**Gas quenching vacuum furnace: product brief**

**Who needs it, and why**
- Heat-treating shops and toolrooms that harden, anneal and braze metal parts.
- Parts must come out bright, with no carbon picked up, and be cooled in the same machine.

**Product**
- A front-loading, horizontal batch vacuum furnace, electrically heated, with circulated nitrogen or argon for cooling. Pumps and controls are included.

**Work**
- Loads up to 340 wide, 270 high and 550 mm deep, and 120 kg.
- Up to 1,150 °C, within 10 °C across the load.
- 10⁻⁴ mbar or better, clean, cold and empty.
- Cooling just under atmospheric pressure for most loads, and at up to 1.8 bar absolute for some. It must harden air-hardening tool steels.

**Site and connections**
- At most 3.7 m wide, 3.1 m deep (door shut) and 3.4 m high; 4,500 kg dry.
- The customer's loading truck sets loads down at 1,500 mm ± 25 above the floor.
- 480 V, three-phase, 60 Hz, at most 80 kVA.
- Water at 3 bar through G1, at most 100 l/min; compressed air at 6 bar; quench gas at 6 bar through G1.

**Use and safety**
- One operator. The door opens at least 90° with less than 60 N by hand.
- No pressure above atmospheric unless the door is secured for it; no heat on an open door or lost water.
- Losing power or compressed air must not release a shut door.
- Surfaces within reach from the floor stay below 70 °C.
- Parts that wear in the heat are replaced on site, without cutting the vessel.

**Business**
- 12 furnaces a year.
- A middle-priced machine: cost matters, but less than downtime.
- Processes and suppliers are open.

## Design

**What the loads ask for**

Three cases size the vessel: full vacuum with cooling water outside, quench pressure inside, and heat. I set the quench at 2 bar absolute for margin, with a safety valve at 1.2 bar gauge, and design for 1.3. The door seal's mean diameter is 953 mm, so the door is pushed open with 0.713 m² × 0.1 MPa = 71 kN at 1 bar gauge, and 93 kN at 1.3.

For heat, 120 kg of steel needs 120 × 0.65 × 1,130 = 88 MJ. At 50 kW that is half an hour before losses, and it leaves room for pumps within 80 kVA.

**A cold wall, and no carbon inside**

A hot retort is the simple alternative. One of 500 mm with a 6.35 mm wall would carry 0.1 × 250 / 6.35 = 3.9 MPa at 1,150 °C, more than heat-resisting steel holds for long. So the vessel stays cold: a 914 mm bore in 6.35 mm vessel plate, inside a water jacket of 4.76 mm.

The inner shell sees 3 bar of water plus vacuum, 0.4 MPa. For a plain cylinder, 2.42E(t/D)^2.5 / 0.93(L/D − 0.45√(t/D)) gives 2.0 MPa, a factor of five. At 4.76 mm the factor falls to 2.4, below the usual 3.

Graphite heaters and felt would cost less, but they bring carbon to the work. I take four molybdenum bands, 96 × 1.21 mm, at 9.2 V and 1,360 A each: 50 kW together. Two water-cooled transformers feed them through laminated copper links.

Five shields surround the bands, two of molybdenum and three of stainless steel. They are twelve-sided and round by turns, so they space each other and touch only along lines.

**Letting the hot zone grow**

The stainless drum behind the shields may grow 1.4%. It is held near its front, 160 mm behind the seal face, and its far end moves 710 × 0.014 = 10 mm. Terminals, hearth posts and thermocouples stand in the cold wall, so every sheet they pass has slots for them. Open slots would leak quench gas, so sliding molybdenum shutters cover those in the gas plenum's outer skin, and the terminals' and posts' in the drum.

The hearth is two molybdenum rails on six posts, its top at 1,655 − 152.5 = 1,502.5 mm. I check it at 136 kg. Spread evenly, the load bends a rail's 135 mm overhang with 1.09 × 135² / 2 = 10 N·m, about 8 MPa at the pin slot.

**Where the gas is cooled**

Cooler and blower could sit behind the hot zone. The 448 mm fin stack and 671 mm blower would push the rear pumping port back 1.1 m and make the furnace 3.8 m deep, against 3.1. I put them outside: the cooler above the chamber, the blower on the floor at the left. The price is more ducts and seals, and more volume to evacuate.

Gas enters the plenum and leaves through 24 nozzles of 22.2 mm bore. At 0.61 m³/s that is 0.61 / 0.0093 = 66 m/s. It escapes round both ends of the hot zone, through a water-cooled elbow, and crosses 140 copper fins with about 24 m² of surface.

A motor outside the loop would need a vacuum-tight seal on a shaft at 3,540 rpm. I put a vacuum-duty 18.5 kW motor inside the sealed drum, so only its leads pass the wall.

**Holding the door shut twice over**

Most cycles need only enough force to start the vacuum, after which the atmosphere holds the door. Three air toggle clamps do this. Their links stop 0.7 mm past centre, so they stay shut without air.

The clamps can't carry a pressure quench. At 1.8 bar absolute each would take 19 kN; the lever of 138 to 25 mm makes that 105 kN in its links, or 690 MPa on their 12 mm eyes. A turning locking ring would carry it, but means a toothed ring over a metre across, and a drive, for the few loads that need it.

Instead, the operator runs in four captive M20 bolts. At 1.3 bar each carries 23 kN, or 115 MPa in its 16 mm waist. A switch behind each proves it home. Until all four are made, a relief valve opens at 0.05 bar gauge, which loads each clamp with 1.2 kN. But a backfill valve that sticks open lets in about 0.55 kg/s, and at that pressure the relief valve's 64 mm bore passes at most 0.0032 × √(2 × 1.2 × 5,000) = 0.35 kg/s. It needs a larger bore, or the gas inlet a throttle, before release.

A plain hinge would have to be nearly perfect: the O-ring is squeezed 6.99 − 5.75 = 1.24 mm, and a tilt of 0.1° across the seal is already 1.7 mm. The door therefore hangs on an arm by a central pin and swivels 2° each way to find its seat from side to side. Up and down it can't swivel: there the arm, closed to a box next to the hinge, must hold it plumb, and the clamps pull in what tilt is left.

**Making twelve a year**

No shape earns a casting. Only the copper fins, 1,680 a year, and the alumina insulators earn press tools. Shells are rolled and seam-welded, dished heads are spun, flanges are cut from plate and turned. Chamber and door are stress-relieved after welding; only then are the door joint's faces, groove and bolt threads cut, so both flanges are welded in with 3 mm of stock on those faces. The sheets round the hot zone are cut flat with all their openings, then bent or rolled. Pins and rods are held by bent wires, because threads and welds in hot molybdenum are hard to undo.

Pumps, transformers, motor, cylinders, elbows, instruments and O-rings are bought. So is the sleeve coupling in the return duct, which takes up misfit and the blower's shaking.

**Order of assembly**

1. Weld the pedestal, set the finished chamber on its saddles and weld it there.
2. Build the hot zone on a bench, slide it in from the front, then push in the gas spigot.
3. Fit terminals, hearth, links and transformers.
4. Fit door, arm and clamps.
5. Place blower and cooler; join the ducts. The sleeve coupling's nuts go on before the flange bolts, but are drawn up last, so that it takes up the misfit.
6. Add main valve and pumps, then cabinets, hoses and cables.

**Check against the brief**

- Load size: met; 381 × 305 × 610 mm is clear above the rails.
- 120 kg: not shown yet. Spread, it gives at most the 8 MPa above, which must still be set against molybdenum's creep at 1,150 °C. The whole share on a rail's end would give about 70 MPa, too much for hot molybdenum, so loads need a basket or grid; the model has none, and 16 kg and 35 mm are left for it.
- 1,150 °C and 10 °C spread: to be tested; the transformers can be trimmed.
- 10⁻⁴ mbar: to be tested. Motor and cooler share the vacuum and will slow pumping.
- Bright work without carbon: to be tested.
- 1.8 bar absolute: met for the bolts' strength, as fills end at 2 bar; the seal's tightness between the four bolts is to be tested.
- Hardening: to be tested. I expect about a tenth of the gas to slip past the work. Argon is 1.4 times as dense as nitrogen; whether the 18.5 kW motor can drive it at 2 bar has to be worked out.
- Size: met, at about 3.31 m wide, 2.73 m deep and 3.09 m high, over the cooler's lifting lug.
- Mass: met on an estimate of 4,000 kg.
- Loading height: met, 1,502.5 mm.
- Supply: met in steady running; √3 × 480 × 86 A = 71 kVA, as heaters and blower never run together. The blower's start, through a soft starter, is to be tested: 80 kVA is 96 A, and three times the motor's 28 A takes 84, so the starter's current limit must be worked out with the pumps.
- Water: to be tested; I plan 90 l/min, which 50 kW of heating warms by 8 K. In a quench the cooler's branch must take much more for some minutes. How hot its water gets, and what flow it needs, must be settled before release.
- Connections: met; water and quench gas both enter through G1, compressed air through the regulator's G1/4.
- Door: 105° met; hand force to be tested.
- Interlocks: provided, to be tested, but the door's relief valve is still too small. Loss of power or air: met by the links past centre.
- 70 °C surfaces: missed at the uncooled pipes beside the hot elbow, which start about 2.1 m up, where a raised hand still touches them. Before release they must have a guard that stays below 70 °C itself; that and all other surfaces are to be tested. The model still lacks this guard: how hot the pipes get in a quench, how far off it must then stand, and how it passes the cables and hoses beside them have to be worked out first.
- Repair on site: met; the hot zone slides out of the door once its two screws, hearth, thermocouples, terminals, return duct and spigot are off. With the plenum's skin off, single pins come out by cutting wires.
- Cost: not costed. The bolts save a locking ring but cost the operator eleven turns in and eleven out on each, every pressure quench.

design.py (build123d, millimetres) builds the pieces and their assembly, and ends with product, the parts list, where each made piece names the folder of its shop programs. Its other words: bodies: what moves as one, the first standing still; joins: how the copies of a body hold; joints: a tree, each at 0 in the pose drawn; stops: copies that meet at the end of a range; loops: pins that close a linkage; order: each copy with the way it comes from, and how far; show: about six seconds of the product at work; stands: false if it is held, hung or bolted down; mounted: what a wall, door or bench holds; carries: the load of its use; yearly: how many are made in a year; spec: the ratings, loads, sizes and flows of such a product; drives: what moves each axis; tools: tool points with their payload; harnesses: wires and cables with their ends, holds and runs, cut to length. Part 1 of 11:

FILE: design.py
"""Horizontal vacuum furnace with an all-metal hot zone and an external gas quench loop."""

import math

from build123d import *


# ---- Stock
GA14, GA12, GA11 = 1.9, 2.66, 3.04
T5, T6, T10, T13, T16, T19, T25, T32, T38 = 4.76, 6.35, 9.53, 12.7, 15.88, 19.05, 25.4, 31.75, 38.1
G14, G38, G12, G34, G1 = 13.16, 16.66, 20.96, 26.44, 33.25  # ISO 228 pipe threads
BONDED = {G14: (13.7, 20.6, 2), G12: (21.5, 28.6, 2.3), G1: (33.9, 42.8, 3.3)}  # bore, rim and thickness of the bonded seal under each unit that is screwed into the vacuum wall
CORD, GROOVE_W, GROOVE_H = 5.33, 7.2, 4.1  # flange O-rings, squeezed 23%
EDGE_BREAK = 0.25  # cut edges that a hand meets are brushed off so far
AXIS = 1655  # the chamber's axis above the floor

# ---- Pedestal
PED_W, PED_FRONT, PED_H = 1090, 60, 935  # as deep as it is wide
PED_Y = PED_FRONT + PED_W / 2
TUBE, TUBE_WALL = 88.9, 4.76
POST = (PED_W - TUBE) / 2  # the middle of legs and rails from the pedestal's middle
RAIL_L = PED_W - 2 * TUBE
FRAME_TOP = PED_H - T6
TOP_RAIL_Z, LOW_RAIL_Z = FRAME_TOP - TUBE / 2, 190
PANEL_W, PANEL_LOW, PANEL_TOP = 1020, 147, 892
PANEL_SIDE_X, PANEL_SIDE_Z = 478, (180, 315, 450, 585, 720)
PANEL_TOP_X, PANEL_TOP_Z = (-290, 0, 290), 858
PANEL_HOLES = [(s * PANEL_SIDE_X, z) for s in (-1, 1) for z in PANEL_SIDE_Z] + [(x, PANEL_TOP_Z) for x in PANEL_TOP_X]
FOOT_L, VENT_D = 160, 6  # each closed tube has a vent for welding
DECK_WINDOW = (360, 140, 790)  # width, from y, to y
SADDLE_W, SADDLE_Y = 770, (100, 900)
COVER_LOW, COVER_TOP, COVER_SCREW_Z = 937, 1350, (1030, 1270)
GROMMET_HOLE = 60
DECK_HOSES, EARTH_STUD_Y = (-290, 1020), 900
EARTH_M = 8  # thread, major diameter
EARTH_PITCH = 1.25  # thread pitch
EARTH_L = 25  # length from the sheet, flange included
EARTH_FLANGE = 9  # flange diameter
EARTH_H = 1  # flange thickness, 0.7 to 1.4

# ---- Chamber; its pieces have x to the right, y up and z toward the operator, from the middle of the seal face
FLANGE_D, FLANGE_T, BORE = 1067, 32, 914.4
SHELL_D, SHELL_END = BORE + 2 * T6, 1050
JACKET_D = 972
INNER_HEAD, OUTER_HEAD = (SHELL_D, 914, 60, 25), (JACKET_D, 936.5, 82.5, 25)
BAFFLE_DEPTHS, BAFFLE_ARC = (250, 800), 150
DOOR_BOLT_CIRCLE = 1024
DUCT_D, DUCT_WALL, DUCT_R = 165.1, 6.35, 228.6  # long-radius elbows; DN 150 tube for 6 in pipe
DUCT_FLANGE, DUCT_CIRCLE, DUCT_HOLE, DUCT_SEAL = 279.4, 241.3, 22.225, 184  # ASME B16.5 class 150, 6 in
SOCKET = T25 - 6  # from a flange's face to the pipe's end
STUB_L = 130
DUCT_Z = 2660
HOT_X, HOT_Y = 150, 400
HOT_JOINT_Z = DUCT_Z - DUCT_R - STUB_L - SOCKET
RETURN_X, RETURN_Y, RETURN_Z, RETURN_JOINT_X = -1072, 400, 1670, -590
PUMP_PORT_D, PUMP_JOINT_Y = 273.05, 1340
PUMP_FLANGE, PUMP_CIRCLE, PUMP_SEAL = 406.4, 362, 292  # 10 in flange, twelve holes
BOSS_D, BOSS_BORE, BOSS_THREAD, BOSS_TOP = 44.45, 14, 21, 510
LARGE_BOSS_D, LARGE_BOSS_BORE, BOSS_L = 47.625, 30, BOSS_TOP - BORE / 2  # the large boss is the vent stack's socket too
WORK_ANGLE, WORK_DEPTH, JACK_D, JACK_R = 12, 160, 29, 428  # the load's thermocouples are plugged in beside the hot zone, near the door
NEEDLE_L, NEEDLE_AXIS, NEEDLE_BONNET, NEEDLE_KNOB = 56, 26, 42, (26, 24)  # the partial-pressure gas is metered
GAUGE_ANGLES, GAS_VALVE_ANGLES, SERVICE_DEPTH = (75, 90, 105), (40, 140), 960
PROBE_ANGLE, PROBE_DEPTHS = 20, (295, 635)
WATER_BOSS_D, WATER_BOSS_L = 25.4, 22
JACKET_INLET, JACKET_OUTLET = (262, 985), (90, 255)  # angle, depth; air and the warmest water leave at the crown
PIPE_D, PIPE_WALL = 33.7, 3.2  # DN 25 pipe
RISER_X, RISER_Y, RISER_FOOT, RISER_TOP, RISER_R, RISER_RUN, RISER_YAW = 368, 560, 1925, 2565, 55, 10, 233
RISER_CAP_D, RISER_CAP_L = 34.925, 14
STACK_X, STACK_Y, STACK_TOP = 298, 700, 2734
LUG_DEPTHS = (150, 860)
JUNCTION_ANGLE, JUNCTION_DEPTH = 108, 465
JACKET_BARS = ((90, 560), (33, 310))  # angle, depth
DECK_BAR_AT, RISER_BAR_Z = (409, 430), 2200
GAUGE_HEADS = {"Rough vacuum gauge": (32, 55), "Cold cathode gauge": (64, 85), "Pressure switch": (40, 70)}  # across and high

# ---- Hot zone
ZONE_FRONT, PLENUM_FRONT, ZONE_BACK = 60, 160, 870  # the plenum is closed, and screwed to its rails, well behind its mouth
SHIELD_GAP = 5.5  # in the end packs
SHIELD_T = (0.76, 0.38, 0.38, 0.38, 0.38)  # two of molybdenum, three of stainless steel
LAYER = [sum(SHIELD_T[:k]) + k * SHIELD_GAP for k in range(6)]  # from an end pack's hot face to each shield, and to its backing plate
PACK = LAYER[5] + GA14
DRUM_R, PLENUM_R, PLENUM_MOUTH = 364.7, 412.65, 802
FACETS, FACET_BEND, LINING_PLAY = 12, 60, 0.2  # the lining's shields are faceted and round by turns, so that they touch along lines only
FACET_COS = math.cos(math.pi / FACETS)
SHIELD_R = [DRUM_R - GA14]  # inside each shield, across the flats of a faceted one, from the hot face to the drum
for k in reversed(range(len(SHIELD_T))):
    room = SHIELD_R[0] - LINING_PLAY - SHIELD_T[k]
    SHIELD_R.insert(0, round(room if k % 2 else (room - FACET_BEND) * FACET_COS + FACET_BEND, 2))
HOT_R, HOT_CORNER = SHIELD_R[0], (SHIELD_R[0] - FACET_BEND) / FACET_COS + FACET_BEND
ZONE_RAIL_ANGLES, ZONE_RAIL_H = (235, 305), 44.45
ZONE_SCREW_R = PLENUM_R + ZONE_RAIL_H / 2
BAND_DEPTHS, GAP_DEPTHS = (210, 380, 550, 720), (295, 465, 635)
BAND_W, BAND_T, BAND_FLAT, BAND_CORNER = 96, 1.21, 283, 297
BAND_END, BAND_HEEL, BAND_KNEE = 52, 110, (200, -223)
SUPPORT_ANGLES = [-22.5 + 45 * k for k in range(6)]
ROW_ANGLES = [45 * k for k in range(8)]
PIN_DEPTHS, PIN_D, PIN_L, PIN_TAIL = (85, 845), 3.2, 70, 5  # pins and nozzles stand so far out of the drum
GROWTH, DRUM_GROWTH, SKIN_GROWTH = (0.008, 0.008, 0.02, 0.02, 0.02), 0.014, 0.0105  # at full heat, in mm a mm: each shield, the drum at 780 C, the skin at 600 C; their holes are slots to suit
ZONE_RISE = PLENUM_R * SKIN_GROWTH / math.cos(math.radians(270 - ZONE_RAIL_ANGLES[0]))  # the hot zone's axis climbs so far as the skin grows on its rails
PROBE_SWAY = round(ZONE_RISE * math.cos(math.radians(PROBE_ANGLE)), 1)  # the share of it that runs across the thermocouples
SHOULDER_D, SHOULDER_PLAY, PACK_SHOULDER, EAR_SHOULDER = 11, 0.3, 2.5, 5  # DIN 923 M8: the screws are tightened on their shoulders, and leave the hot plates free to slide
PACK_SLOT, EAR_SLOT, EAR_W = (-6, 1.5), (21, 13), 44  # a backing plate's slots, from their screws outward; an ear's slot, along the rim and across
REAR_RING_PLAY, SEAL_RING_D, SEAL_RING_PLAY, SEAL_RING_SLIT = (0.2, 5.4), 790, (0.1, 0.3), 1  # under and over the drum; the split ring that closes this gap has play on the drum and in its groove
SHUTTER_T, SHUTTER_EDGE, SHUTTER_END, SHUTTER_GROWTH = SHIELD_T[1], 22, 32, 0.0045  # sliding shutters of molybdenum close the plenum's slots
SHUTTER_R, SHUTTER_HOLES = (DRUM_R, PLENUM_R - GA14 - SHUTTER_T), (33.2, 20.6, 8.5)  # on the drum and in the skin; round a terminal's sleeve, a hearth post and a thermocouple
STUD_FOOT, STUD_NECK, STUD_HEAD, STUD_SLOT, PROBE_STUDS = 6, (18, 1), (31.75, 2), (32, 22), (365, 565)  # two studs keep each shutter
SPIGOT_D, SPIGOT_WALL, SPIGOT_TIP, SPIGOT_L, SPIGOT_PLAY, SPIGOT_RING_D = 133.35, 1.6, 394, 190, 0.6, 151.8  # it lies in the cold gas port and the plenum's skin, and swivels as the zone grows
PIN_HOLE, SLEEVE_HOLE, POST_HOLE, PROBE_HOLE = 3.6, 36, 25, 11
SEAM_ANGLE, SEAM_STAGGER, SEAM_GAP = 275, 45, 0.3  # degrees; the shields are open at a seam, and slide outward on their pins as they grow
NOZZLE_D, NOZZLE_BORE, NOZZLE_NOSE, NOZZLE_OUT = 25.4, 22.225, 31.75, 15
SUPPORT_D, BEAD_D, BEAD_NECK, BEAD_H, BEAD_PLAY = 6.35, 22, 13, 10, 1.6
SUPPORT_HOLE, SUPPORT_SPAN, HAIRPIN_BEND, HAIRPIN_TIP = 7, BAND_DEPTHS[1] - BAND_DEPTHS[0], 2, 14  # a rod is a hairpin that carries two bands; its bends in diameters
LOCK_D, LOCK_HOLE, LOCK_TAIL, LOCK_LIFT = 1.2, 1.4, 10, 0.9  # a cross wire keeps each pin and rod; its middle lies so far off the sheet
ROD_WIRE, LOCK_BEND, ROW_WIRE_PLAY, ROW_WIRE_NOTCH = 12, 2, 8, 5  # half the straight part of a cross wire; the radius of the bends; a row's wire reaches past its pins, which grow apart
PIN_LOCKS = (HOT_CORNER - 2 - LOCK_LIFT, HOT_R - LOCK_LIFT)  # the radius of a pin's cross wire, in a corner and on a flat
NOZZLE_SEATS = ((HOT_R - NOZZLE_NOSE / 2 * math.sin(math.pi / FACETS)) / FACET_COS - 0.1, HOT_R - 0.1)  # and of a nozzle's shoulder
BAND_BACK = BAND_CORNER + BAND_T / 2
END_D, BACKING_D, END_GAP = 712, 800, 12  # the hot gas leaves through the gap at each end
END_PIN_SPAN, END_PIN_ROWS = 187, (106, 285)  # the pins of an end pack are the legs of hairpins
END_HAIRPINS = [(i * END_PIN_SPAN, j * END_PIN_ROWS[0]) for i in (-1, 1) for j in (-1, 1)] + [(0, j * END_PIN_ROWS[1]) for j in (-1, 1)]
END_PINS = [(x + i * END_PIN_SPAN / 2, y) for x, y in END_HAIRPINS for i in (-1, 1)]
ROW_WIRE = (PIN_DEPTHS[1] - PIN_DEPTHS[0]) / 2 + ROW_WIRE_PLAY
HOOP_D, END_SEAM, END_SEAM_GAP, END_SLIT = 609, 125, 2.5, 140
SKIN_RING_BORE, SKIN_SCREWS = 760, (782, 6)  # the plenum's skin comes off, to renew pins, rods and nozzles
STANDOFF_CIRCLE, STANDOFF_D = 770, 19.05
WORK_ZONE = (381, 610, 305)
HEARTH_X, HEARTH_TOP, HEARTH_RAIL_H, HEARTH_POST_D = 115, -WORK_ZONE[2] / 2, 38.1, 19.05
HEARTH_PIN_D, HEARTH_PIN_L, HEARTH_PIN_UP, HEARTH_SLOT, HEARTH_FORK = 5, 24, HEARTH_TOP - 27, 6.75, 22
HEARTH_PIN_PLAY, HEARTH_PIN_HEAD, HEARTH_PIN_LOCK = 0.2, (7.5, 2), HEARTH_POST_D + LOCK_LIFT  # the pins lie loose in the brittle forks, and a cross wire keeps each
SOCKET_D, SOCKET_BORE, SOCKET_TOP, SOCKET_FLOOR = 31.75, 19.5, -404, -430

# ---- Power terminals and transformers
TERMINAL_X = 72
PORT_D, PORT_BORE, PORT_TOP, PORT_END = 60, 40, -445, -540
BUSH_D, BUSH_FLANGE, STEM_COLLAR, GLAND_THREAD, GLAND_PITCH = PORT_BORE - 0.3, 10, 10, 28, 2
GLAND_D, GLAND_FLATS, GLAND_FLOOR = 82, 70, 14
SEAL_CORD, SEAL_ROOM, SEAL_DEPTH, STEM_SEAL, PORT_SEAL = 3, 4, 2.3, 25, 39.5  # O-rings in recesses round stem and bush, squeezed 23%
STEM_D, STEM_TOP, STEM_END, STEM_THREAD, WATERWAY_D, WATERWAY_L = 25.4, -418, -650, 62, 11.8, 185
UNION_L, UNION_TAILS, TAIL_D, TAIL_BORE, TAIL_L, TRANSFORMER_TAILS, CORE_H = 34, 14, 9, 6, 26, 30, 450  # tails for a hose of bore 8
LEAD_D, SLEEVE_D, LEAD_FOOT, LEAD_RELIEF, LEAD_TIP, LEAD_THREAD = 22.225, 32, 20, (13, 4), 40, 32
LEAD_TOP = -BAND_FLAT - BAND_T / 2 - T6
SKIRT_BORE, SKIRT_L, BUSH_TOP = 26.2, 44, PORT_TOP - 40  # the alumina sleeve reaches down into the port, and the PTFE ends deeper still
SLEEVE_WALL, SLEEVE_L = 4.5, LEAD_TOP - STEM_TOP - 1  # it ends short of the band's bar, for its scatter and its growth
BUS_Z, BUS_X, BUS_W, BUS_R, BUS_LOW, BUS_BOLT_Z, BUS_BOLTS = 1045, 145, 80, 30, 730, 765, (-20, 20)
TRANSFORMER_Y = ((BAND_DEPTHS[0] + BAND_DEPTHS[1]) / 2, (BAND_DEPTHS[2] + BAND_DEPTHS[3]) / 2)
BUS_Y = [y - TRANSFORMER_Y[0] for y in BAND_DEPTHS[:2]]
BEARER_X, TRANSFORMER_FEET, TRANSFORMER_Z = 290, 240, LOW_RAIL_Z + TUBE / 2

# ---- Door
DOOR_T = 30
DOOR_INNER, DOOR_OUTER = (BORE, 914, 55, 10), (952.5, 933, 74, 10)  # diameter, crown radius, knuckle radius, skirt
DOOR_SEAL, DOOR_CORD, DOOR_GROOVE = 946, 6.99, (5.2, 10.4, 5.75)  # mouth, floor and depth of the dovetail that keeps the O-ring in the open door
DOOR_WATERWAY, DOOR_RISER, SPOT_FACE, BOLT_CLEAR = 10, 8.5, 32, 22
DOOR_INLET_ANGLES, DOOR_INLET_Z, DOOR_OUTLET_TILT = (262.5, 277.5), 15, 25
DOOR_VENT_AT, HANDLE_AT, HANDLE_SPAN, HANDLE_H = (345, 110), (340, -44), 124, 38
DIAL_PORT_UP, DIAL_Z, DIAL_UP, DIAL_D = 270, 210, 366, 120
DIAL_PORT_D, DIAL_PORT_BORE, DIAL_FLAT, DIAL_FLAT_FROM = 31.75, 8, 11.5, DIAL_Z - 14
HANDLE_POST_D, GRIP_HOLE, GRIP_CHAMFER = 15.875, 6.6, 2
BOLT_SLEEVE_D, BOLT_SLEEVE_WALL = 34.925, 2
BOLT_SLEEVE_H, BOLT_L, BOLT_THREAD, BOLT_KEEP, BOLT_TURNS = 32, 50, 19, 10, 11  # the bolts are parked in the door; they go in for a quench above one atmosphere
BOLT_SWITCH_D, BOLT_SWITCH_L, BOLT_SWITCH_NECK, BOLT_SWITCH_GRIP, BOLT_SWITCH_SEAT = 24, 55, 20, 7, 8
BOLT_SWITCH_M, BOLT_SWITCH_GAP = 8, 1.2  # set by its fine thread in its bush, 0.3 inside its range, to a bolt that is home
BOLT_LEAD_R, BOLT_LEAD_DEPTH, BOLT_LEAD_HOLE, BOLT_CLIP_R = 503, 78, 14, 495  # their cable runs round behind the flange, through the clamps' gussets
HINGE_X, HINGE_Y, DOOR_SWING = -610, -75, 105
HINGE_TUBE_D, HINGE_TUBE_BORE, HINGE_SHAFT_D, HINGE_DOWEL_D = 57.15, 40.1, 40, 10
UPPER_PLATE_Z, LOWER_PLATE_Z, HINGE_PLATE_W, HINGE_PLATE_OUT, HINGE_PLATE_BACK = 1872, 1382, 152, 90, 150
BEARING_A, BEARING_E, BEARING_G, BEARING_HUB = 130, 102, 16, 36  # UCF208: flange, bolt square, flange thickness, housing height
BEARING_I, BEARING_SEAT, BEARING_BO, BEARING_RIM, BEARING_TOP = 21, 80, 21, 51.8, 51.2  # its insert: middle, outside, width, inner ring's outside and top
HINGE_TUBE_LOW, HINGE_TUBE_TOP, HINGE_PIN_Z = LOWER_PLATE_Z + T25 + BEARING_TOP, UPPER_PLATE_Z - 0.5, 1474
SHAFT_LOW, SHAFT_TOP = 1390, 1960
ARM_LOW, ARM_TOP, ARM_FRONT, ARM_BACK, ARM_END, ARM_SLANT, ARM_R = 1490, 1850, -300, -222, 45, 35, 400
ARM_BOX_L, ARM_BOX_SLANT = 210, 19  # the arm is a closed box so far along its skin, up to the door's lugs
PIVOT_Y, PIVOT_D, STEADY_X, STEADY_Y, STEADY_D, SWIVEL = -252, 31.75, -317, -228, 19.05, 2
LUG_UP, LUG_BORE, PIN_PLAY = 130, 38.1, 0.06
PIVOT_COLLAR, STEADY_COLLAR = (50.8, 22), (34.925, 14)  # across and high
STOP_D, STOP_ALONG, STOP_L, BUFFER_D, BUFFER_L = 25.4, 48, 60, 38, 38
NAME_PLATE, NAME_PLATE_AT = (205, 155), (-87, 1671)

# ---- Clamps; x runs outward from the chamber's axis, z toward the operator
CLAMP_ANGLES = (0, 120, 240)
BRACKET_W, BRACKET_END, BRACKET_FACE, GUSSET_BACK = 140, 712, -2, 96
BASE_FROM, BASE_TO, BASE_W = 571, 765, 92
BASE_TOP = BRACKET_FACE + T10
BASE_BOLTS = [(x, y) for x in (588, 690) for y in (-37, 37)]
PAD_R, ARM_PIVOT, CRANK, LINK_L, PAST_CENTRE = 502, (640, 53), (-25, 10), 34, 0.7
KNEE = (ARM_PIVOT[0] + CRANK[0], ARM_PIVOT[1] + CRANK[1])
SLIDER = (KNEE[0] - PAST_CENTRE, KNEE[1] + math.sqrt(LINK_L**2 - PAST_CENTRE**2))
CHEEK_GAP, CLAMP_PIN, CLAMP_EYE, EYE_L, CYLINDER_NOSE, ARM_SPACER_D = 34, 12, 12.03, 45, 30, 19.05
CLAMP_DOWEL, DOWEL_SEAT, ROLLER_D, ROLLER_W = 12.01, 11.98, 26, 10  # hardened dowels, m6, pressed in; the slide dowel runs on a roller in each cheek
CLAMP_BORE, CLAMP_STROKE, CAP_W, CAP_L, PISTON_L, CLAMP_ROD = 63, 63.5, 75, 25, 22, 16
BARREL_END = CAP_L + PISTON_L + CLAMP_STROKE
GUARD_H, GUARD_R, GUARD_FOOT, GUARD_FROM, GUARD_TO, GUARD_SCREW_X = 152, 55, 598, 672, 806, (625, 695)
FLAG_ANGLE, FLAG_R, SWITCH_R, SWITCH_SCREWS = 21, 553, 585, [(-30, 0), (30, 0)]
BUTTON_BOX, BUTTON_BOX_AT, BUTTON_PITCH = (86, 138, 70), (632, -184), 46
STOP_BOX, STOP_BOX_AT = (64, 64, 50), (-12, -38, -48)  # behind the push buttons, its head to the right

# ---- Gas cooler; x points to the hot elbow, y up, z to the dome
DUCT_YAW, COOLER_ALONG, DOWN_ALONG = 30, 800, 1880  # in plan, from the hot gas port
DOWN_X, DOWN_Y = HOT_X - DOWN_ALONG * math.cos(math.radians(DUCT_YAW)), HOT_Y + DOWN_ALONG * math.sin(math.radians(DUCT_YAW))
COOLER_D, COOLER_FRONT, COOLER_BACK, COOLER_BAND = 736.6, 225, -165, 128
COOLER_HEAD = (COOLER_D, 658, 125, 8)
COOLER_IN, COOLER_OUT = COOLER_ALONG - DUCT_R - STUB_L - SOCKET, 500  # from its axis to each flange's face
COOLER_RING, COOLER_MOUTH, COOLER_CIRCLE, COOLER_SEAL = 762, 600, 690, 630
COOLER_FACE = COOLER_BACK - FLANGE_T
FIN_W, FIN_T, FIN_PITCH, FIN_COUNT, FIN_PACKS, FIN_FIRST = 300, 0.3, 3.2, 35, 4, COOLER_FACE + 1  # 24 m2 in all
COIL_D, COIL_WALL, COIL_PITCH, COIL_ROWS, COIL_END, COIL_HOLE = 12.7, 1, 50, 6, 256, 12.8
HAIRPIN_L = COIL_END - COOLER_FACE + T25
WATER_BOX, WATER_BOX_T, WATER_BOX_R, WATER_BOX_POCKET, WATER_BOX_LAND, GASKET_T = 360, T38, 12, 22, 14, 1.5
COOLER_POST, POST_D, POST_WALL, POST_JOINT_Z, POST_PAD, POST_BOLTS = (-290, 760), 114.3, 6.35, 2180, 180, 136
CHANNEL_FROM, CHANNEL_PORT, CHANNEL_W, CHANNEL_T, CHANNEL_H = 5, 10, 57.15, 22.225, 16  # water channels along the hot elbow; degrees from its ends
CHANNEL_SPOT_FACE = 30
WELD_BEAD = (9, 2.5)  # wide and high, round each end of the hot elbow
COUPLING_GAP, COUPLING_L, COUPLING_CIRCLE, COUPLING_BOLTS, COUPLING_BOLT_L = 10, 150, 230, 6, 180  # a bolted sleeve coupling takes up misfit and the blower's shaking
COUPLING_Z = 1258
COUPLING_D, COUPLING_BORE, FOLLOWER_D, FOLLOWER_T, FOLLOWER_SKIRT, FOLLOWER_EAR = 190, 169, 240, 10, 44, 48
WEDGE_L, WEDGE_OUT, WEDGE_GRIP = 26, 6, 1.2  # each gasket; so far it stands out of the sleeve, and is pressed on its pipe

# ---- Blower; y up, z toward the operator, from the cover's joint
BLOWER_X, BLOWER_Y, BLOWER_Z = -1312, 1220, 505
BLOWER_D, BLOWER_LUG = 711.2, 230
COVER_SINK = 17.5  # the open mouths of the cover's tapped holes
BLOWER_FLANGE, BLOWER_CIRCLE, BLOWER_BOLTS, BLOWER_SEAL = 838, 785, 16, 724
BULKHEAD_Z, BULKHEAD_D, BULKHEAD_CIRCLE, BULKHEAD_VENT = 150, 690, 655, 100
WHEEL_D, WHEEL_EYE, WHEEL_BACK, BLADE_W, BLADES, HUB_D, HUB_L = 560, 208, 60, 45, 8, 82.55, 85
SUCTION_D, SUCTION_L, SUCTION_JOINT_Z, INLET_D = 584.2, 240, 1010, 203.2
HAND_HOLE_D, HAND_HOLE_BORE, HAND_HOLE_L, HAND_HOLE_OUT, HAND_HOLE_CIRCLE = 250, 170, 46, 16, 222  # it takes the ducts' O-ring
HAND_HOLE_Z = 345
BLOWER_SADDLES, BLOWER_SADDLE_W = (130, 560), 480
OUTLET_D, OUTLET_NECK, REDUCER_TOP, REDUCER_L = 215.9, 130, 1020, 152.4  # the outlet rises from a mitre bend on the front head to a reducer; tube for 8 in pipe
OUTLET_BORE, BLOWER_L = OUTLET_D - 2 * DUCT_WALL, BLOWER_Y - RETURN_Y - OUTLET_NECK - T19
GAS_D, GAS_WALL, GAS_Z, GAS_X, GAS_Y, GAS_TOP = 76.2, 3, 1065, -1140, 1310, 2660
GAS_LEGS = (math.hypot(GAS_X - RETURN_X, GAS_Y - RETURN_Y) - DUCT_R, GAS_TOP - GAS_Z - DUCT_R)
BLOWER_MOTOR_P, BLOWER_MOTOR_LA, BLOWER_MOTOR_BOLTS, BLOWER_MOTOR_N = 350, 15, 300, 250  # IEC 160 B5, by its letters
BLOWER_MOTOR_D, BLOWER_MOTOR_E, BLOWER_MOTOR_F, BLOWER_MOTOR_AC, BLOWER_MOTOR_LB = 42, 110, 12, 314, 480
BLOWER_MOTOR_BOX, BLOWER_MOTOR_SHIELD = 165, 50  # it has no fan: the quench gas flows over it
KEYWAY_W, KEYWAY_TOP = BLOWER_MOTOR_F + 0.02, BLOWER_MOTOR_D / 2 + 3.3

# ---- Main valve and pumps; the valve's z is taken from the chamber's axis, the pumps' and their lines' from the floor
VALVE_Y, VALVE_D, VALVE_SEAT, VALVE_TOP = 1620, 355.6, -230, 205
VALVE_LID, VALVE_CIRCLE, VALVE_SEAL = 440, 408, 360
POPPET_D, POPPET_SEAL, THROAT = 296, 268, 254
POPPET_GROOVE = (4.3, 8.2, 4.35)  # mouth, floor and depth of the dovetail that keeps the O-ring in the lifted disc
DOOR_RELIEF_X, DOOR_RELIEF_L, RELIEF_BORE = -167, 215, 64  # the safety valve has the same body
VALVE_OUT, VALVE_LIFT, HOUSING_H = 295, 270, 76
LID_Z = VALVE_TOP + SOCKET
CYLINDER_Z = LID_Z + T19 + HOUSING_H
LINE_D, LINE_WALL, BRANCH_D, BRANCH_R = 76.2, 3, 69.85, 140
LINE_FLANGE, LINE_CIRCLE, LINE_FLANGE_T, LINE_SEAL = 130, 110, 12, 76  # ISO 1609 ISO-F 63
LINE_X, ANGLE_A, ANGLE_LIFT, FORELINE_Z, BRANCH_Z = 260, 88, 25, 950, 1130
DIFFUSION_L = 640
PUMP_SET_X, BOOSTER_X, BOOSTER_Z = 1300, 950, 930
PUMP_SKID, PUMP_SKID_H, PUMP_ANCHORS = (-500, 110, 0, 460), 45, ((-470, 80), (30, 430))  # x and y from the piston pump's axis
STATOR_D, STATOR_Z, STATOR_ENDS, STATOR_COVER = 360, 232, (-50, 390), (392, 75)
TANK_X, TANK_Y, TANK_LOW, TANK_TOP, TANK_LID, TANK_STEP, PUMP_NECK = (-160, 135), (-70, 380), 485, 765, 24, (105, 600), (-125, 100)
PUMP_MOTOR_AT, PUMP_MOTOR_D, PUMP_MOTOR_L, PUMP_MOTOR_FOOT, PUMP_MOTOR_BOX = (-42, -110, 995), 220, 420, 122, (118, 208, 116, -105, -235)
BELT_GUARD_Y, BELT_GUARD_D = (405, 495), (400, 170)  # round the pump's pulley and the motor's
BOOSTER_AXIS_Z, BOOSTER_W, BOOSTER_LOBES, BOOSTER_ENDS = 750, 200, 100, (-110, 130)
LINE_BELLOWS_L, LINE_BELLOWS_D, BRANCH_STUB_L = 160, 92, 100
HEADER_X, HEADER_LOW, HEADER_TOP = LINE_X + ANGLE_A, FORELINE_Z + ANGLE_A + LINE_FLANGE_T, AXIS - ANGLE_A - LINE_FLANGE_T - LINE_BELLOWS_L
BRANCH_X = HEADER_X + BRANCH_STUB_L + LINE_BELLOWS_L
BRANCH_LEGS = (BOOSTER_X - BRANCH_R - BRANCH_X, BRANCH_Z - BRANCH_R - BOOSTER_Z - LINE_FLANGE_T)
HOLDING_AT, HOLDING_BORE, HOLDING_HOSE_D, HOLDING_VALVE_L = (0, 1400), 15, 25, 100
AIR_CYLINDER_BORE, AIR_CYLINDER_STROKE, AIR_CYLINDER_E, AIR_CYLINDER_BODY, AIR_CYLINDER_CAP = 100, 300, 112, 438, 48  # ISO 15552, by its letters
AIR_CYLINDER_TG, AIR_CYLINDER_BG, AIR_CYLINDER_B, AIR_CYLINDER_L2 = 89, 16, 55, 38
AIR_CYLINDER_ROD, AIR_CYLINDER_WH, AIR_CYLINDER_KK, AIR_CYLINDER_AM = 25, 51, 20, 40
HOUSING_D, HOUSING_RIM, HOUSING_FLANGE, HOUSING_BORE, VALVE_STEM_D = 82, 152, 14, AIR_CYLINDER_ROD + 0.2, 38.1
ROD_SEALS, ROD_GROOVE_D, ROD_GROOVE_W = (10, 26), AIR_CYLINDER_ROD + 5, 4
HOLDING_L, HOLDING_W, HOLDING_H, HOLDING_PORTS, HOLDING_FEET = 480, 160, 265, (-173, -111), (240, 112)  # inlet, exhaust

# ---- Water and air
MANIFOLD_X, MANIFOLD_Y, MANIFOLD_L, MANIFOLD_W, MANIFOLD_PORTS, MANIFOLD_PITCH = (-448, -510), 900, 460, 50.8, 7, 60  # supply, return
REGULATOR_AT, REGULATOR_DIAL = (476, 250, 1027), 68
AIR_BLOCK, AIR_BLOCK_SCREWS, AIR_VALVES = (450, 760), 190, (-57, -19, 19, 57)
MANIFOLD_BORE, COOLER_PORT, SPARE_SUPPLY, SPARE_DRAIN, WATCHED_DRAINS = 25, 4, 3, 5, (7, 6, 3, 2, 1)  # ports are counted from the front
BARREL_NIPPLE_L, FLOW_SWITCH_L, BRANCH_SWITCH_H, G1_GRIP = 120, 70, 50, 16
WATER_VALVE_D = 33.249  # thread, major diameter
WATER_VALVE_BORE = 25  # bore
WATER_VALVE_L = 74  # length, end to end
WATER_VALVE_DEEP = 16  # depth of the female thread
WATER_VALVE_AF = 40  # hexagon, across flats
WATER_VALVE_BALL = 35.0  # ball diameter
WATER_VALVE_STEM = 10  # stem diameter
WATER_VALVE_H = 57  # from the pipe's axis to the handle's top
WATER_VALVE_REACH = 115  # from the stem's axis to the lever's end

# ---- Cabinets; x across the door, y up from the cabinet's bottom, z out of its front
CONTROL_AT, CONTROL_SIZE, CONTROL_DOOR = (-1387, -450, 75), (750, 1800, 600), (700, 158, 1738)  # door: width, lower edge, upper edge
POWER_AT, POWER_SIZE, POWER_DOOR = (832, 750, 19.05), (800, 900, 270), (750, 25, 875)
DOOR_DEPTH, DOOR_GAP, DOOR_LAP, BACK_LIP, CABINET_SWING = 19, 2, 25, 30, 167
DOOR_FACE = DOOR_GAP + DOOR_DEPTH
HINGE_OUT, HINGE_INSET, LATCH_INSET, CONTROL_LATCH_Y, POWER_LATCH_Y = 9, 100, 60, 950, 450
# Instruments: centre, bezel (width, height, depth), cut-out, depth behind, window (x, y, width, height), keys (x, y, columns, rows, pitch)
INSTRUMENTS = {
    "Vacuum controller": ([(-5, 1596)], (240, 100, 6), (216, 82), 150, (-24, 8, 136, 42), [(76, 4, 3, 3, 17)]),
    "Operator panel": ([(-135, 1367)], (266, 166, 22), (240, 140), 80, (-36, 8, 116, 72), [(-36, -50, 5, 2, 22), (72, -4, 3, 5, 22)]),
    "Programmer": ([(176, 1372)], (144, 144, 18), (138, 138), 180, (0, 32, 122, 54), [(0, -34, 6, 2, 19)]),
    "Limit controller": ([(172, 1203)], (102, 102, 18), (92, 92), 110, (0, 18, 80, 42), [(0, -22, 4, 1, 20)]),
    "Panel meter": ([(-62, 609), (38, 609)], (92, 72, 12), (68, 56), 45, (0, 12, 84, 40), []),
    "Recorder": ([(0, 0)], (144, 150, 22), (138, 138), 200, (0, 10, 104, 96), [(0, -58, 6, 1, 18)]),
}
BADGE, BADGE_AT, SOUNDER_AT = (160, 57), (-5, 1703), (5, 1768)
CONSOLE_X, CONSOLE_W, CONSOLE_LOW, CONSOLE_TOP, CONSOLE_OUT = -12, 510, 778, 1112, (92, 28)
FASCIA = (436, 316)
FASCIA_SCREWS = [(i * 102, j * 146) for i in range(-2, 3) for j in (-1, 1)] + [(i * 204, j * 49) for i in (-1, 1) for j in (-1, 1)]
DOOR_SCREWS = [(-312, 920), (-312, 1320)]
BEZEL_SCREWS = [(i * 112, j * 29) for i in (-1, 1) for j in (-1, 1)] + [(i * 100, j * 44) for i in (-1, 0, 1) for j in (-1, 1)]  # the vacuum controller's
# Boxes on the right side: size, and (depth from the front, height)
SIDE_BOXES = {"Timer": ((160, 186, 62), (172, 1440)), "Hour meter": ((72, 66, 34), (135, 1222)), "Outlet box": ((76, 112, 56), (350, 1150)), "Data logger": ((70, 56, 50), (135, 1690))}
EYE_X, STOP_BUTTON_AT, CONDUIT_AT, CORD_AT = 340, (120, 1300), (305, 400), (300, 345)
FLOOR_ENTRY_AT = (-235, 480)
ADAPTER, BLADE_PITCH = (26, 26, 40), 12.7  # NEMA 1-15 blades
CABINET_FOOT_OUT = 45
POWER_FOOT_X, POWER_ANCHORS, ANCHOR_HOLE = 320, (-70, 70), 13  # the anchors go in from inside the cabinet
AUX_TRANSFORMER, AUX_AT, AUX_BOLTS = (320, 290, 215), (-110, 125), (360, 180)

# ---- Switchgear; z is taken from the mounting plate
POWER_PLATE, PLATE_RISE, PLATE_FOOT, GEAR_PILOT = (-345, 265, 50, 850), 20, 20, 3.9  # left, right, lower and upper edge
HAT_RAIL_L, HAT_RAIL_SCREWS, END_STOP_W = 460, 400, 10  # IEC 60715 TH 35-7.5
ROW_X, FEEDER_Y, BREAKER_Y, CONTACTOR_Y = -100, 800, 660, 485
TIE_BAR_X, TIE_BAR_ENDS, TIE_BAR_H, TIE_BAR_W, TIED_OUTLETS = 0, (110, 315), 28, 30, 4
FEEDER, FEEDER_SCREWS = (440, 72, 52), 464
WIRE_Z, POLE_PITCH, WIRE_HOLE = 35, 18, 7
# Width, height, depth, height of the front, depth of the shoulders, poles
RAIL_DEVICES = {"Heater breaker": (54, 85, 75, 45, 51, 3), "Blower breaker": (54, 85, 98, 45, 66, 3), "Pump breaker": (54, 85, 82, 45, 58, 3), "Control breaker": (36, 85, 75, 45, 51, 2),
                "Large contactor": (54, 114, 137, 68, 98, 3), "Small contactor": (45, 78, 90, 45, 63, 3), "Soft starter": (45, 125, 150, 68, 98, 3)}
# Each load's breaker, contactor, amps and mm2, from the left of the rows and from the foot of the terminal strip
BRANCHES = {"Front transformer": ("Heater breaker", "Large contactor", 30, 10), "Rear transformer": ("Heater breaker", "Large contactor", 30, 10), "Blower": ("Blower breaker", "Large contactor", 28, 10),
            "Holding pump": ("Pump breaker", "Small contactor", 1, 2.5), "Booster": ("Pump breaker", "Small contactor", 4, 2.5),
            "Diffusion pump": ("Pump breaker", "Small contactor", 6, 2.5), "Piston pump": ("Pump breaker", "Small contactor", 9, 2.5)}
CABLE_D, BOND_D, MAINS_MM2, MAINS_AMPS = {2.5: 12, 10: 16, 35: 26}, 7, 35, 86  # heaters and blower never run together
STRIP_AT, STRIP_PITCH, STRIP_H, STRIP_POLES = (200, 290), 11, 56, 4 * len(BRANCHES) + 2  # three phases and earth for each load, and an earth at each end
ENTRY_Y, ENTRY_CUT, MAINS_Y, COIL_CABLE_Y, AUX_CABLE_Y, AUX_CABLE_D, WINDING_CABLE_D = 310, (40, 420), 490, 442, 461, 10, 7
ISOLATOR_Y, ISOLATOR_BODY, ISOLATOR_POLES, ISOLATOR_SCREWS = 680, (84, 90, 125), 110, [(0, -36), (0, 36)]

# ---- Control gear; z is taken from the mounting plate
CONTROL_PLATE, DEVICE_Y, BOARD_Y, PLATE_BAR_Y = (-320, 320, 520, 1680), 1240, 960, (1620, 550)
DUCT_ROWS, WIRE_DUCT, WIRE_DUCT_WALL, DUCT_SLOT, DUCT_SLOT_PITCH, DUCT_SLOTS = (1380, 1100, 820), (60, 60), 2, 10, 24, 21
CROSS_DUCT_L, SIDE_DUCT_L = DUCT_SLOTS * DUCT_SLOT_PITCH, DUCT_ROWS[0] - DUCT_ROWS[-1] + WIRE_DUCT[0]
SIDE_DUCT_X = (CROSS_DUCT_L + WIRE_DUCT[0]) / 2
LOOM_BAR_L, LOOM_BAR_W, WALL_BAR_L, WALL_BAR_W, WALL_BAR_H, WALL_BAR_AT, WALL_LANE = 400, 19, 860, 40, 85, (29, 1110), 11
TIE_SLOT, TIE_SLOT_PITCH, TIE_SLOTS = (12, 9), 25, 14
DOOR_BARS = ((-100, 1090, 0), (45, 1325, 90), (25, 740, 0), (290, 1325, 90))  # x, y and turn
BAR_STUD_X, ON_DOOR = -185, (3, 4, 5, 6)
FINE_PITCH, FINE_HOLE, FINE_STRIP, GROUP_GAP = 5.2, 3.4, (44, 46), 1  # terminals of 2.5 mm2; a spare one parts the groups
# Width, height, depth, height of the front, depth of the shoulders
CONTROL_DEVICES = {"Logic controller": (110, 100, 77, 50, 55), "Extension module": (70, 100, 77, 50, 55), "Safety relay": (45, 100, 120, 60, 55), "DC supply": (60, 125, 125, 90, 55),
                   "Branch breaker": (18, 85, 75, 45, 51), "Outlet breaker": (18, 85, 75, 45, 51)}
BOARD, BOARD_T, BOARD_SCREWS, BOARD_RISE = (160, 120), 1.6, (148, 108), 15
TERMINAL_BOX, TERMINAL_BOX_WALL, BOX_LID_H, BOX_STRIP_Y, BOX_GLAND_L, BOX_EAR = (200, 90), 6, 12, 35, 20, 20  # width and height
BOX_GROUP = {"Junction box": 4, "Deck box": 5}  # terminals to each gland
DECK_BOX_AT, BOX_FLOOR = (170, 1034), 6

# ---- Control circuit: the nets of each group of terminals, from its first pole
# On a strip, jumper bars join the poles of one net. +24S is +24V behind the safety relay.
CONTROL_COUPLE, LIMIT_COUPLE, LINK, DEMAND, TEMPERATURE_OUT, PRESSURE_OUT = ([f"{name}_P", f"{name}_N"] for name in ("CONTROL_TC", "LIMIT_TC", "LINK", "DEMAND", "TEMPERATURE", "PRESSURE"))
FRONT_WINDING, REAR_WINDING = (["FRONT_P", "FRONT_N"], ["REAR_P", "REAR_N"])
CHAMBER_GAUGE, FORELINE_GAUGE, HIGH_GAUGE = ([f"{name}_{core}" for core in ("FEED", "RETURN", "P", "N")] for name in ("CHAMBER", "BACKING", "CATHODE"))
WORK_COUPLES = [f"WORK_{k}_{pole}" for k in (1, 2) for pole in "PN"]
STOP_CHANNELS, CABINET_STOP, STATION_STOP = ["S11", "S12", "S21", "S22"], ["S11", "S1M", "S21", "S2M"], ["S1M", "S12", "S2M", "S22"]  # each channel runs through both stop buttons
CLAMP_SIGNALS = [f"{state}_{k}" for k in (1, 2, 3) for state in ("CLAMPED", "RELEASED")]
BOX_TERMINALS = {  # from the front
    "Junction box": {"bolts": ["+24V", "0V", "BOLTED"], "clamp 2": ["+24V", *CLAMP_SIGNALS[2:4]], "control couple": CONTROL_COUPLE, "limit couple": LIMIT_COUPLE, "door": ["+24V", "0V", "DOOR"],
                     "work couples": WORK_COUPLES, "chamber gauge": CHAMBER_GAUGE, "partial": ["PARTIAL", "0V"], "vent": ["VENT", "0V"], "backfill": ["BACKFILL", "0V"], "clamp 1": ["+24V", *CLAMP_SIGNALS[:2]],
                     "station stop": STATION_STOP, "main valve": ["+24V", "MAIN_OPEN", "MAIN_SHUT"], "pressure": ["+24V", "ROOM", "GAS", "FULL"], "high gauge": HIGH_GAUGE, "foreline gauge": FORELINE_GAUGE,
                     "relief": ["BOLTED", "0V"], "pump": ["+24V", "PUMP_HOT"]},
    "Deck box": {"clamped": ["+24V", "CLAMPED_3"], "released": ["+24V", "RELEASED_3"], "buttons": ["+24V", "CLAMP_KEY", "RELEASE_KEY"], "air valves": ["RELEASE", "CLAMP", "MAIN", "ROUGHING", "FORELINE", "0V"],
                 "holding": ["HOLDING", "0V"], "water": ["+24V", "WATER"]}}
GUARD_NETS = [*CLAMP_SIGNALS[:4], *STATION_STOP]  # they have a cable of their own to the cabinet
BOX_NETS = {box: list(dict.fromkeys(net for nets in groups.values() if {"+24V", "0V"} & set(nets) for net in nets if net not in GUARD_NETS)) for box, groups in BOX_TERMINALS.items()}
COILS = dict(zip(BRANCHES, ("HEAT", "HEAT", "BLOWER", "HOLDING_PUMP", "BOOSTER", "DIFFUSION", "PISTON_PUMP")))
CONTROL_STRIPS = {  # height on the plate, and groups from the left
    "Upper strip": (1490, {"link": LINK, "demand": DEMAND, "door": ["+24V", "0V", "RUN", "QUENCH", "CROSSOVER", "VACUUM", "BACKED", "LEVEL", "LIMIT"],
                           "stop": CABINET_STOP, "sounder": ["ALARM", "0V"], "guards": GUARD_NETS, "chamber": BOX_NETS["Junction box"], "outlet": ["L_OUTLET", "N", "PE"]}),
    "Lower strip": (710, {"front meter": ["FRONT_METER", "0V"], "rear meter": ["REAR_METER", "0V"], "bond": ["EARTH"], "instruments": ["L_DOOR", "N", "PE"],
                          "deck": BOX_NETS["Deck box"], "coils": [*dict.fromkeys(COILS.values()), "0V"], "front winding": FRONT_WINDING, "rear winding": REAR_WINDING, "supply": ["L", "N", "PE"]})}

CONTROL_ROW = {  # from the left: piece, upper terminals, lower terminals
    "controller": ("Logic controller", {"link": LINK, "inputs": ["QUENCH", "CROSSOVER", "VACUUM", "LIMIT", "BOLTED", "DOOR", "MAIN_OPEN", "MAIN_SHUT", "ROOM", "GAS", "FULL", "BACKED", "PUMP_HOT", "SAFE"], "supply": ["+24V", "0V"]},
                   {"outputs": ["+24S", "RELEASE", "MAIN", "ROUGHING", "FORELINE", "HOLDING", "PARTIAL", "VENT", "BACKFILL", "HEAT_CALL", "BLOWER_CALL"]}),
    "module": ("Extension module", {"inputs": [*CLAMP_SIGNALS, "CLAMP_KEY", "RELEASE_KEY", "WATER", "LEVEL", "0V"]},
               {"outputs": ["+24S", "DIFFUSION_CALL", "HOLDING_PUMP", "BOOSTER", "PISTON_PUMP", "CLAMP", "+24V", "RUN", "ALARM", "RESET"]}),
    "safety relay": ("Safety relay", {"inputs": [*STOP_CHANNELS, "+24V", "0V"]}, {"outputs": ["+24S", "+24V", "RESET", "SAFE"]}),
    "24 V breaker": ("Branch breaker", {"in": ["+24P"]}, {"out": ["+24V"]}),
    "24 V supply": ("DC supply", {"out": ["+24P", "0V"]}, {"in": ["L_SUPPLY", "N", "PE"]}),
    "supply breaker": ("Branch breaker", {"in": ["L"]}, {"out": ["L_SUPPLY"]}),
    "door breaker": ("Branch breaker", {"in": ["L"]}, {"out": ["L_DOOR"]}),
    "outlet breaker": ("Outlet breaker", {"in": ["L"]}, {"out": ["L_OUTLET"]})}
BOARD_PLUGS = {  # x of the middle, upper or lower edge, pitch, nets
    "J1": (55, -1, 5.08, ["+24P", "0V"]), "J2": (-45, 1, 5.08, ["DOOR", "WATER", "VACUUM", "LIMIT", "GAS"]),
    "J3": (-5, 1, 5.08, ["HEAT", "BLOWER", "DIFFUSION", "HEAT_CALL", "BLOWER_CALL", "DIFFUSION_CALL"]), "J4": (-12, -1, 5.08, [*FRONT_WINDING, *reversed(REAR_WINDING)]),
    "J5": (50, 1, 3.81, ["REAR_METER", "FRONT_METER", *reversed(DEMAND)])}
INSTRUMENT_TERMINALS = {  # the edge of the back that they face, in degrees from the right; the place along it; nets
    "Vacuum controller": {"chamber": (270, -20, CHAMBER_GAUGE), "high": (270, 10, HIGH_GAUGE), "foreline": (270, 40, FORELINE_GAUGE), "relays": (270, 68, ["+24V", "CROSSOVER", "VACUUM", "BACKED", "LEVEL"]),
                          "output": (270, 92, PRESSURE_OUT), "mains": (0, 10, ["L_DOOR", "N", "PE"])},
    "Operator panel": {"link": (270, -35, LINK), "supply": (270, -10, ["+24V", "0V"])},
    "Programmer": {"couple": (180, -45, CONTROL_COUPLE), "demand": (180, -25, DEMAND), "events": (180, 0, ["+24V", "0V", "RUN", "QUENCH"]), "output": (270, -40, TEMPERATURE_OUT), "mains": (0, 0, ["L_DOOR", "N", "PE"])},
    "Limit controller": {"couple": (180, -10, LIMIT_COUPLE), "relay": (180, 15, ["+24V", "LIMIT"]), "mains": (0, 25, ["L_DOOR", "N", "PE"])},
    "Panel meter": {"coil": (90, 0, ["METER", "0V"])},
    "Recorder": {"temperature": (90, -50, TEMPERATURE_OUT), "pressure": (90, -28, PRESSURE_OUT), "work": (90, 0, WORK_COUPLES), "mains": (270, 30, ["L_DOOR", "N", "PE"])}}
CONTROL_CABLE_D, SCREENED_D = {2: 5, 3: 5.3, 4: 5.7, 6: 7, 7: 7, 11: 9, 13: 9.5}, {2: 4.5, 4: 5.3, 8: 7}  # by the cores in use

# ---- Step
STEP_X, STEP_FRONT, STEP_W, STEP_D, STEP_H, PLY = -35, -588, 920, 636, 187, 18
STEP_NOTCH = (170, 120, 32)
STEP_HOLE, STEP_SINK, STEP_PILOT = 4.2, 8.2, 2.8

# ---- Hoses and conduits
WATER_HOSE_D, JUMPER_D, COOLER_HOSE_D, AIR_HOSE_D, CONDUIT_BORE, BUTTON_CONDUIT_BORE, CORD_D = 16, 12, 27, 12, 26, 16, 8
HOSE_ENDS = {WATER_HOSE_D: (12, G38, 10, 22, 7.9), JUMPER_D: (8, G38, 10, 22, 6), COOLER_HOSE_D: (19, G34, 12, 32, 15)}  # each hose's bore; thread, its length, flats and bore of its fittings
WIRE_LEAD, END_LENGTHS = 12, {"ferrule": 5, "ring M8": 11, "M12 4": 40, "pluggable": 10}  # a wire leaves its end straight for so far
CLIP_L, CLIP_H = 12, 17  # along the hose, and from a clip's foot to the hose's middle
LEAD_CLIP_D, LOOM_CLIP_D = 5.3, 23


# ---- Features
X, Y, Z = Vector(1, 0, 0), Vector(0, 1, 0), Vector(0, 0, 1)
CUT = Mode.SUBTRACT
LOW = (Align.CENTER, Align.CENTER, Align.MIN)
UPRIGHT = Rot(90, 0, 0)  # x to the right, y up, z toward the operator
FLIP = Rot(180, 0, 0)
SIDES = (-1, 1)


def sin(angle):
    return math.sin(math.radians(angle))


def cos(angle):
    return math.cos(math.radians(angle))


def leg(hypotenuse, other):
    return math.sqrt(hypotenuse**2 - other**2)


def circle(d, count, start=None):
    """Points on a bolt circle; they straddle the centre lines unless start is given."""
    start = 180 / count if start is None else start
    return [(d / 2 * cos(start + k * 360 / count), d / 2 * sin(start + k * 360 / count)) for k in range(count)]


def square(across, along=None):
    return [(i * across / 2, j * (along or across) / 2) for i in SIDES for j in SIDES]


def seat(at, way, across=None):
    """A place whose z points along way, and whose x along across."""
    return (Plane(at, x_dir=across, z_dir=way) if across is not None else Plane(at, z_dir=way)).location


def radial(angle, radius, depth):
    """A place on a vessel, depth behind its face: z points outward, x along the axis."""
    return seat((radius * cos(angle), radius * sin(angle), -depth), (cos(angle), sin(angle), 0), Z)


def spread(place, points, z=0, turn=Location()):
    return [place * Pos(x, y, z) * turn for x, y in points]


def rayed(place, points, z, way=Z):
    """The same, each with its x away from the middle."""
    return [place * seat((x, y, z), way, (x, y, 0)) for x, y in points]


def placed(piece, places):
    return [Part(piece.wrapped.Moved(place.wrapped)) for place in places]


def block(x0, x1, y0, y1, z0, z1, mode=Mode.ADD, r=0):
    with BuildSketch(Plane.XY.offset(z0)) as outline:
        with Locations(((x0 + x1) / 2, (y0 + y1) / 2)):
            RectangleRounded(abs(x1 - x0), abs(y1 - y0), r) if r else Rectangle(abs(x1 - x0), abs(y1 - y0))
    extrude(outline.sketch, z1 - z0, mode=mode)


def slab(width, height, z0, z1, at=((0, 0),), mode=Mode.ADD, r=0):
    with BuildSketch(Plane.XY.offset(z0)) as outline:
        with Locations(*at):
            RectangleRounded(width, height, r) if r else Rectangle(width, height)
    extrude(outline.sketch, z1 - z0, mode=mode)


def peg(d, length, *places, mode=Mode.ADD):
    with Locations(*places):
        Cylinder(d / 2, length, align=LOW, mode=mode)


def disc(d, z0, z1, at=((0, 0),)):
    peg(d, z1 - z0, *[Pos(x, y, z0) for x, y in at])


def holes(d, z0, z1, at=((0, 0),)):
    peg(d, z1 - z0, *[Pos(x, y, z0) for x, y in at], mode=CUT)


def drill(d, depth, *places, above=0):
    """Holes that go in against the z of each place."""
    peg(d, depth + above, *[place * Pos(0, 0, -depth) for place in places], mode=CUT)


def ring(outer, inner, z0, z1, mode=Mode.ADD, place=Location()):
    with BuildSketch(Plane(place * Pos(0, 0, z0))) as section:
        Circle(outer / 2)
        Circle(inner / 2, mode=CUT)
    extrude(section.sketch, z1 - z0, mode=mode)


def groove(bore, face, way=-1):
    """A groove in the face at that height; an O-ring of that bore lies against its inner wall."""
    ring(bore + 2 * GROOVE_W, bore, face, face + way * GROOVE_H, CUT)


def dovetail(seal, mouth, floor, depth):
    """A groove in the face at z = 0 whose mouth is narrower than the cord of an O-ring of that mean diameter."""
    turned((seal - mouth, 0), (seal + mouth, 0), (seal + floor, depth), (seal - floor, depth), mode=CUT)


def prism(points, z0, z1, plane=Plane.XY, mode=Mode.ADD):
    with BuildSketch(plane.offset(z0)) as outline:
        Polygon(*points, align=None)
    extrude(outline.sketch, z1 - z0, dir=plane.z_dir, mode=mode)


def hexagon(flats, z0, z1, mode=Mode.ADD):
    prism(circle(flats / cos(30), 6, 0), z0, z1, mode=mode)


def turned(*points, mode=Mode.ADD):
    """Revolves a profile of (diameter, z) about z."""
    with BuildSketch(Plane.XZ) as profile:
        Polygon(*[(d / 2, z) for d, z in points], align=None)
    revolve(profile.sketch, Axis.Z, mode=mode)


def pin(d, z0, z1, lead=1):
    turned((0, z0), (d - 2 * lead, z0), (d, z0 + lead), (d, z1 - lead), (d - 2 * lead, z1), (0, z1))


def sleeve(d, bore, z0, z1, lead=0.5):
    """A turned ring, chamfered at its top."""
    turned((bore, z0), (d, z0), (d, z1 - lead), (d - 2 * lead, z1), (bore, z1))


def flange_ring(d, bore, z0, z1):
    pin(d, z0, z1, 1.5)
    if bore:
        holes(bore, z0, z1)


def folded(points, t, radius, z0, z1, plane=Plane.XY):
    """Sheet whose middle runs through the points, bent at each with that inside radius."""
    p = [Vector(*q) for q in points]
    ways = [(b - a).normalized() for a, b in zip(p, p[1:])]
    edges, ends = [], []
    for side in (t / 2, -t / 2):
        first = last = p[0] + Z.cross(ways[0]) * side
        for corner, a, b in zip(p[1:], ways, ways[1:]):
            hand, inward = math.copysign(1, a.cross(b).Z), (b - a).normalized()
            centre, r = corner + inward * ((radius + t / 2) / cos(a.get_angle(b) / 2)), radius + t / 2 - hand * side
            start, end = centre - Z.cross(a) * hand * r, centre - Z.cross(b) * hand * r
            edges += [Edge.make_line(last, start), Edge.make_three_point_arc(start, centre - inward * r, end)]
            last = end
        ends.append((first, p[-1] + Z.cross(ways[-1]) * side))
        edges.append(Edge.make_line(last, ends[-1][1]))
    section = Face(Wire(edges + [Edge.make_line(a, b) for a, b in zip(*ends)]))
    extrude(plane.offset(z0) * section, z1 - z0, dir=plane.z_dir)


def bent_tube(d, wall, first, radius, second):
    """A tube that rises along z for first, turns toward +x and runs on for second."""
    with BuildSketch(Plane.XY.offset(first)) as section:
        Circle(d / 2)
        Circle(d / 2 - wall, mode=CUT)
    revolve(section.sketch, Axis((radius, 0, first), Y), 90)
    if first:
        ring(d, d - 2 * wall, 0, first)
    if second:
        ring(d, d - 2 * wall, 0, second, place=seat((radius, 0, first + radius), X))


def crown_centre(d, crown, knuckle, skirt):
    return skirt - leg(crown - knuckle, d / 2 - knuckle)


def dish_line(d, crown, knuckle, skirt, inset=0):
    """The meridian of a dished head, inset from its outside."""
    eye, centre = Vector(d / 2 - knuckle, skirt), Vector(0, crown_centre(d, crown, knuckle, skirt))
    way = (eye - centre).normalized()
    joint, apex = eye + way * (knuckle - inset), centre + Y * (crown - inset)
    return [Edge.make_line((d / 2 - inset, 0), (d / 2 - inset, skirt)),
            Edge.make_three_point_arc((d / 2 - inset, skirt), eye + (way + X).normalized() * (knuckle - inset), joint),
            Edge.make_three_point_arc(joint, centre + (way + Y).normalized() * (crown - inset), apex)]


def dish(form, t):
    """A dished head with its rim on z = 0; form is (diameter, crown radius, knuckle radius, skirt)."""
    outer, inner = dish_line(*form), dish_line(*form, t)
    ends = [Edge.make_line(outer[0] @ 0, inner[0] @ 0), Edge.make_line(outer[-1] @ 1, inner[-1] @ 1)]
    revolve(Plane.XZ * Face(Wire(outer + inner + ends)), Axis.Z)
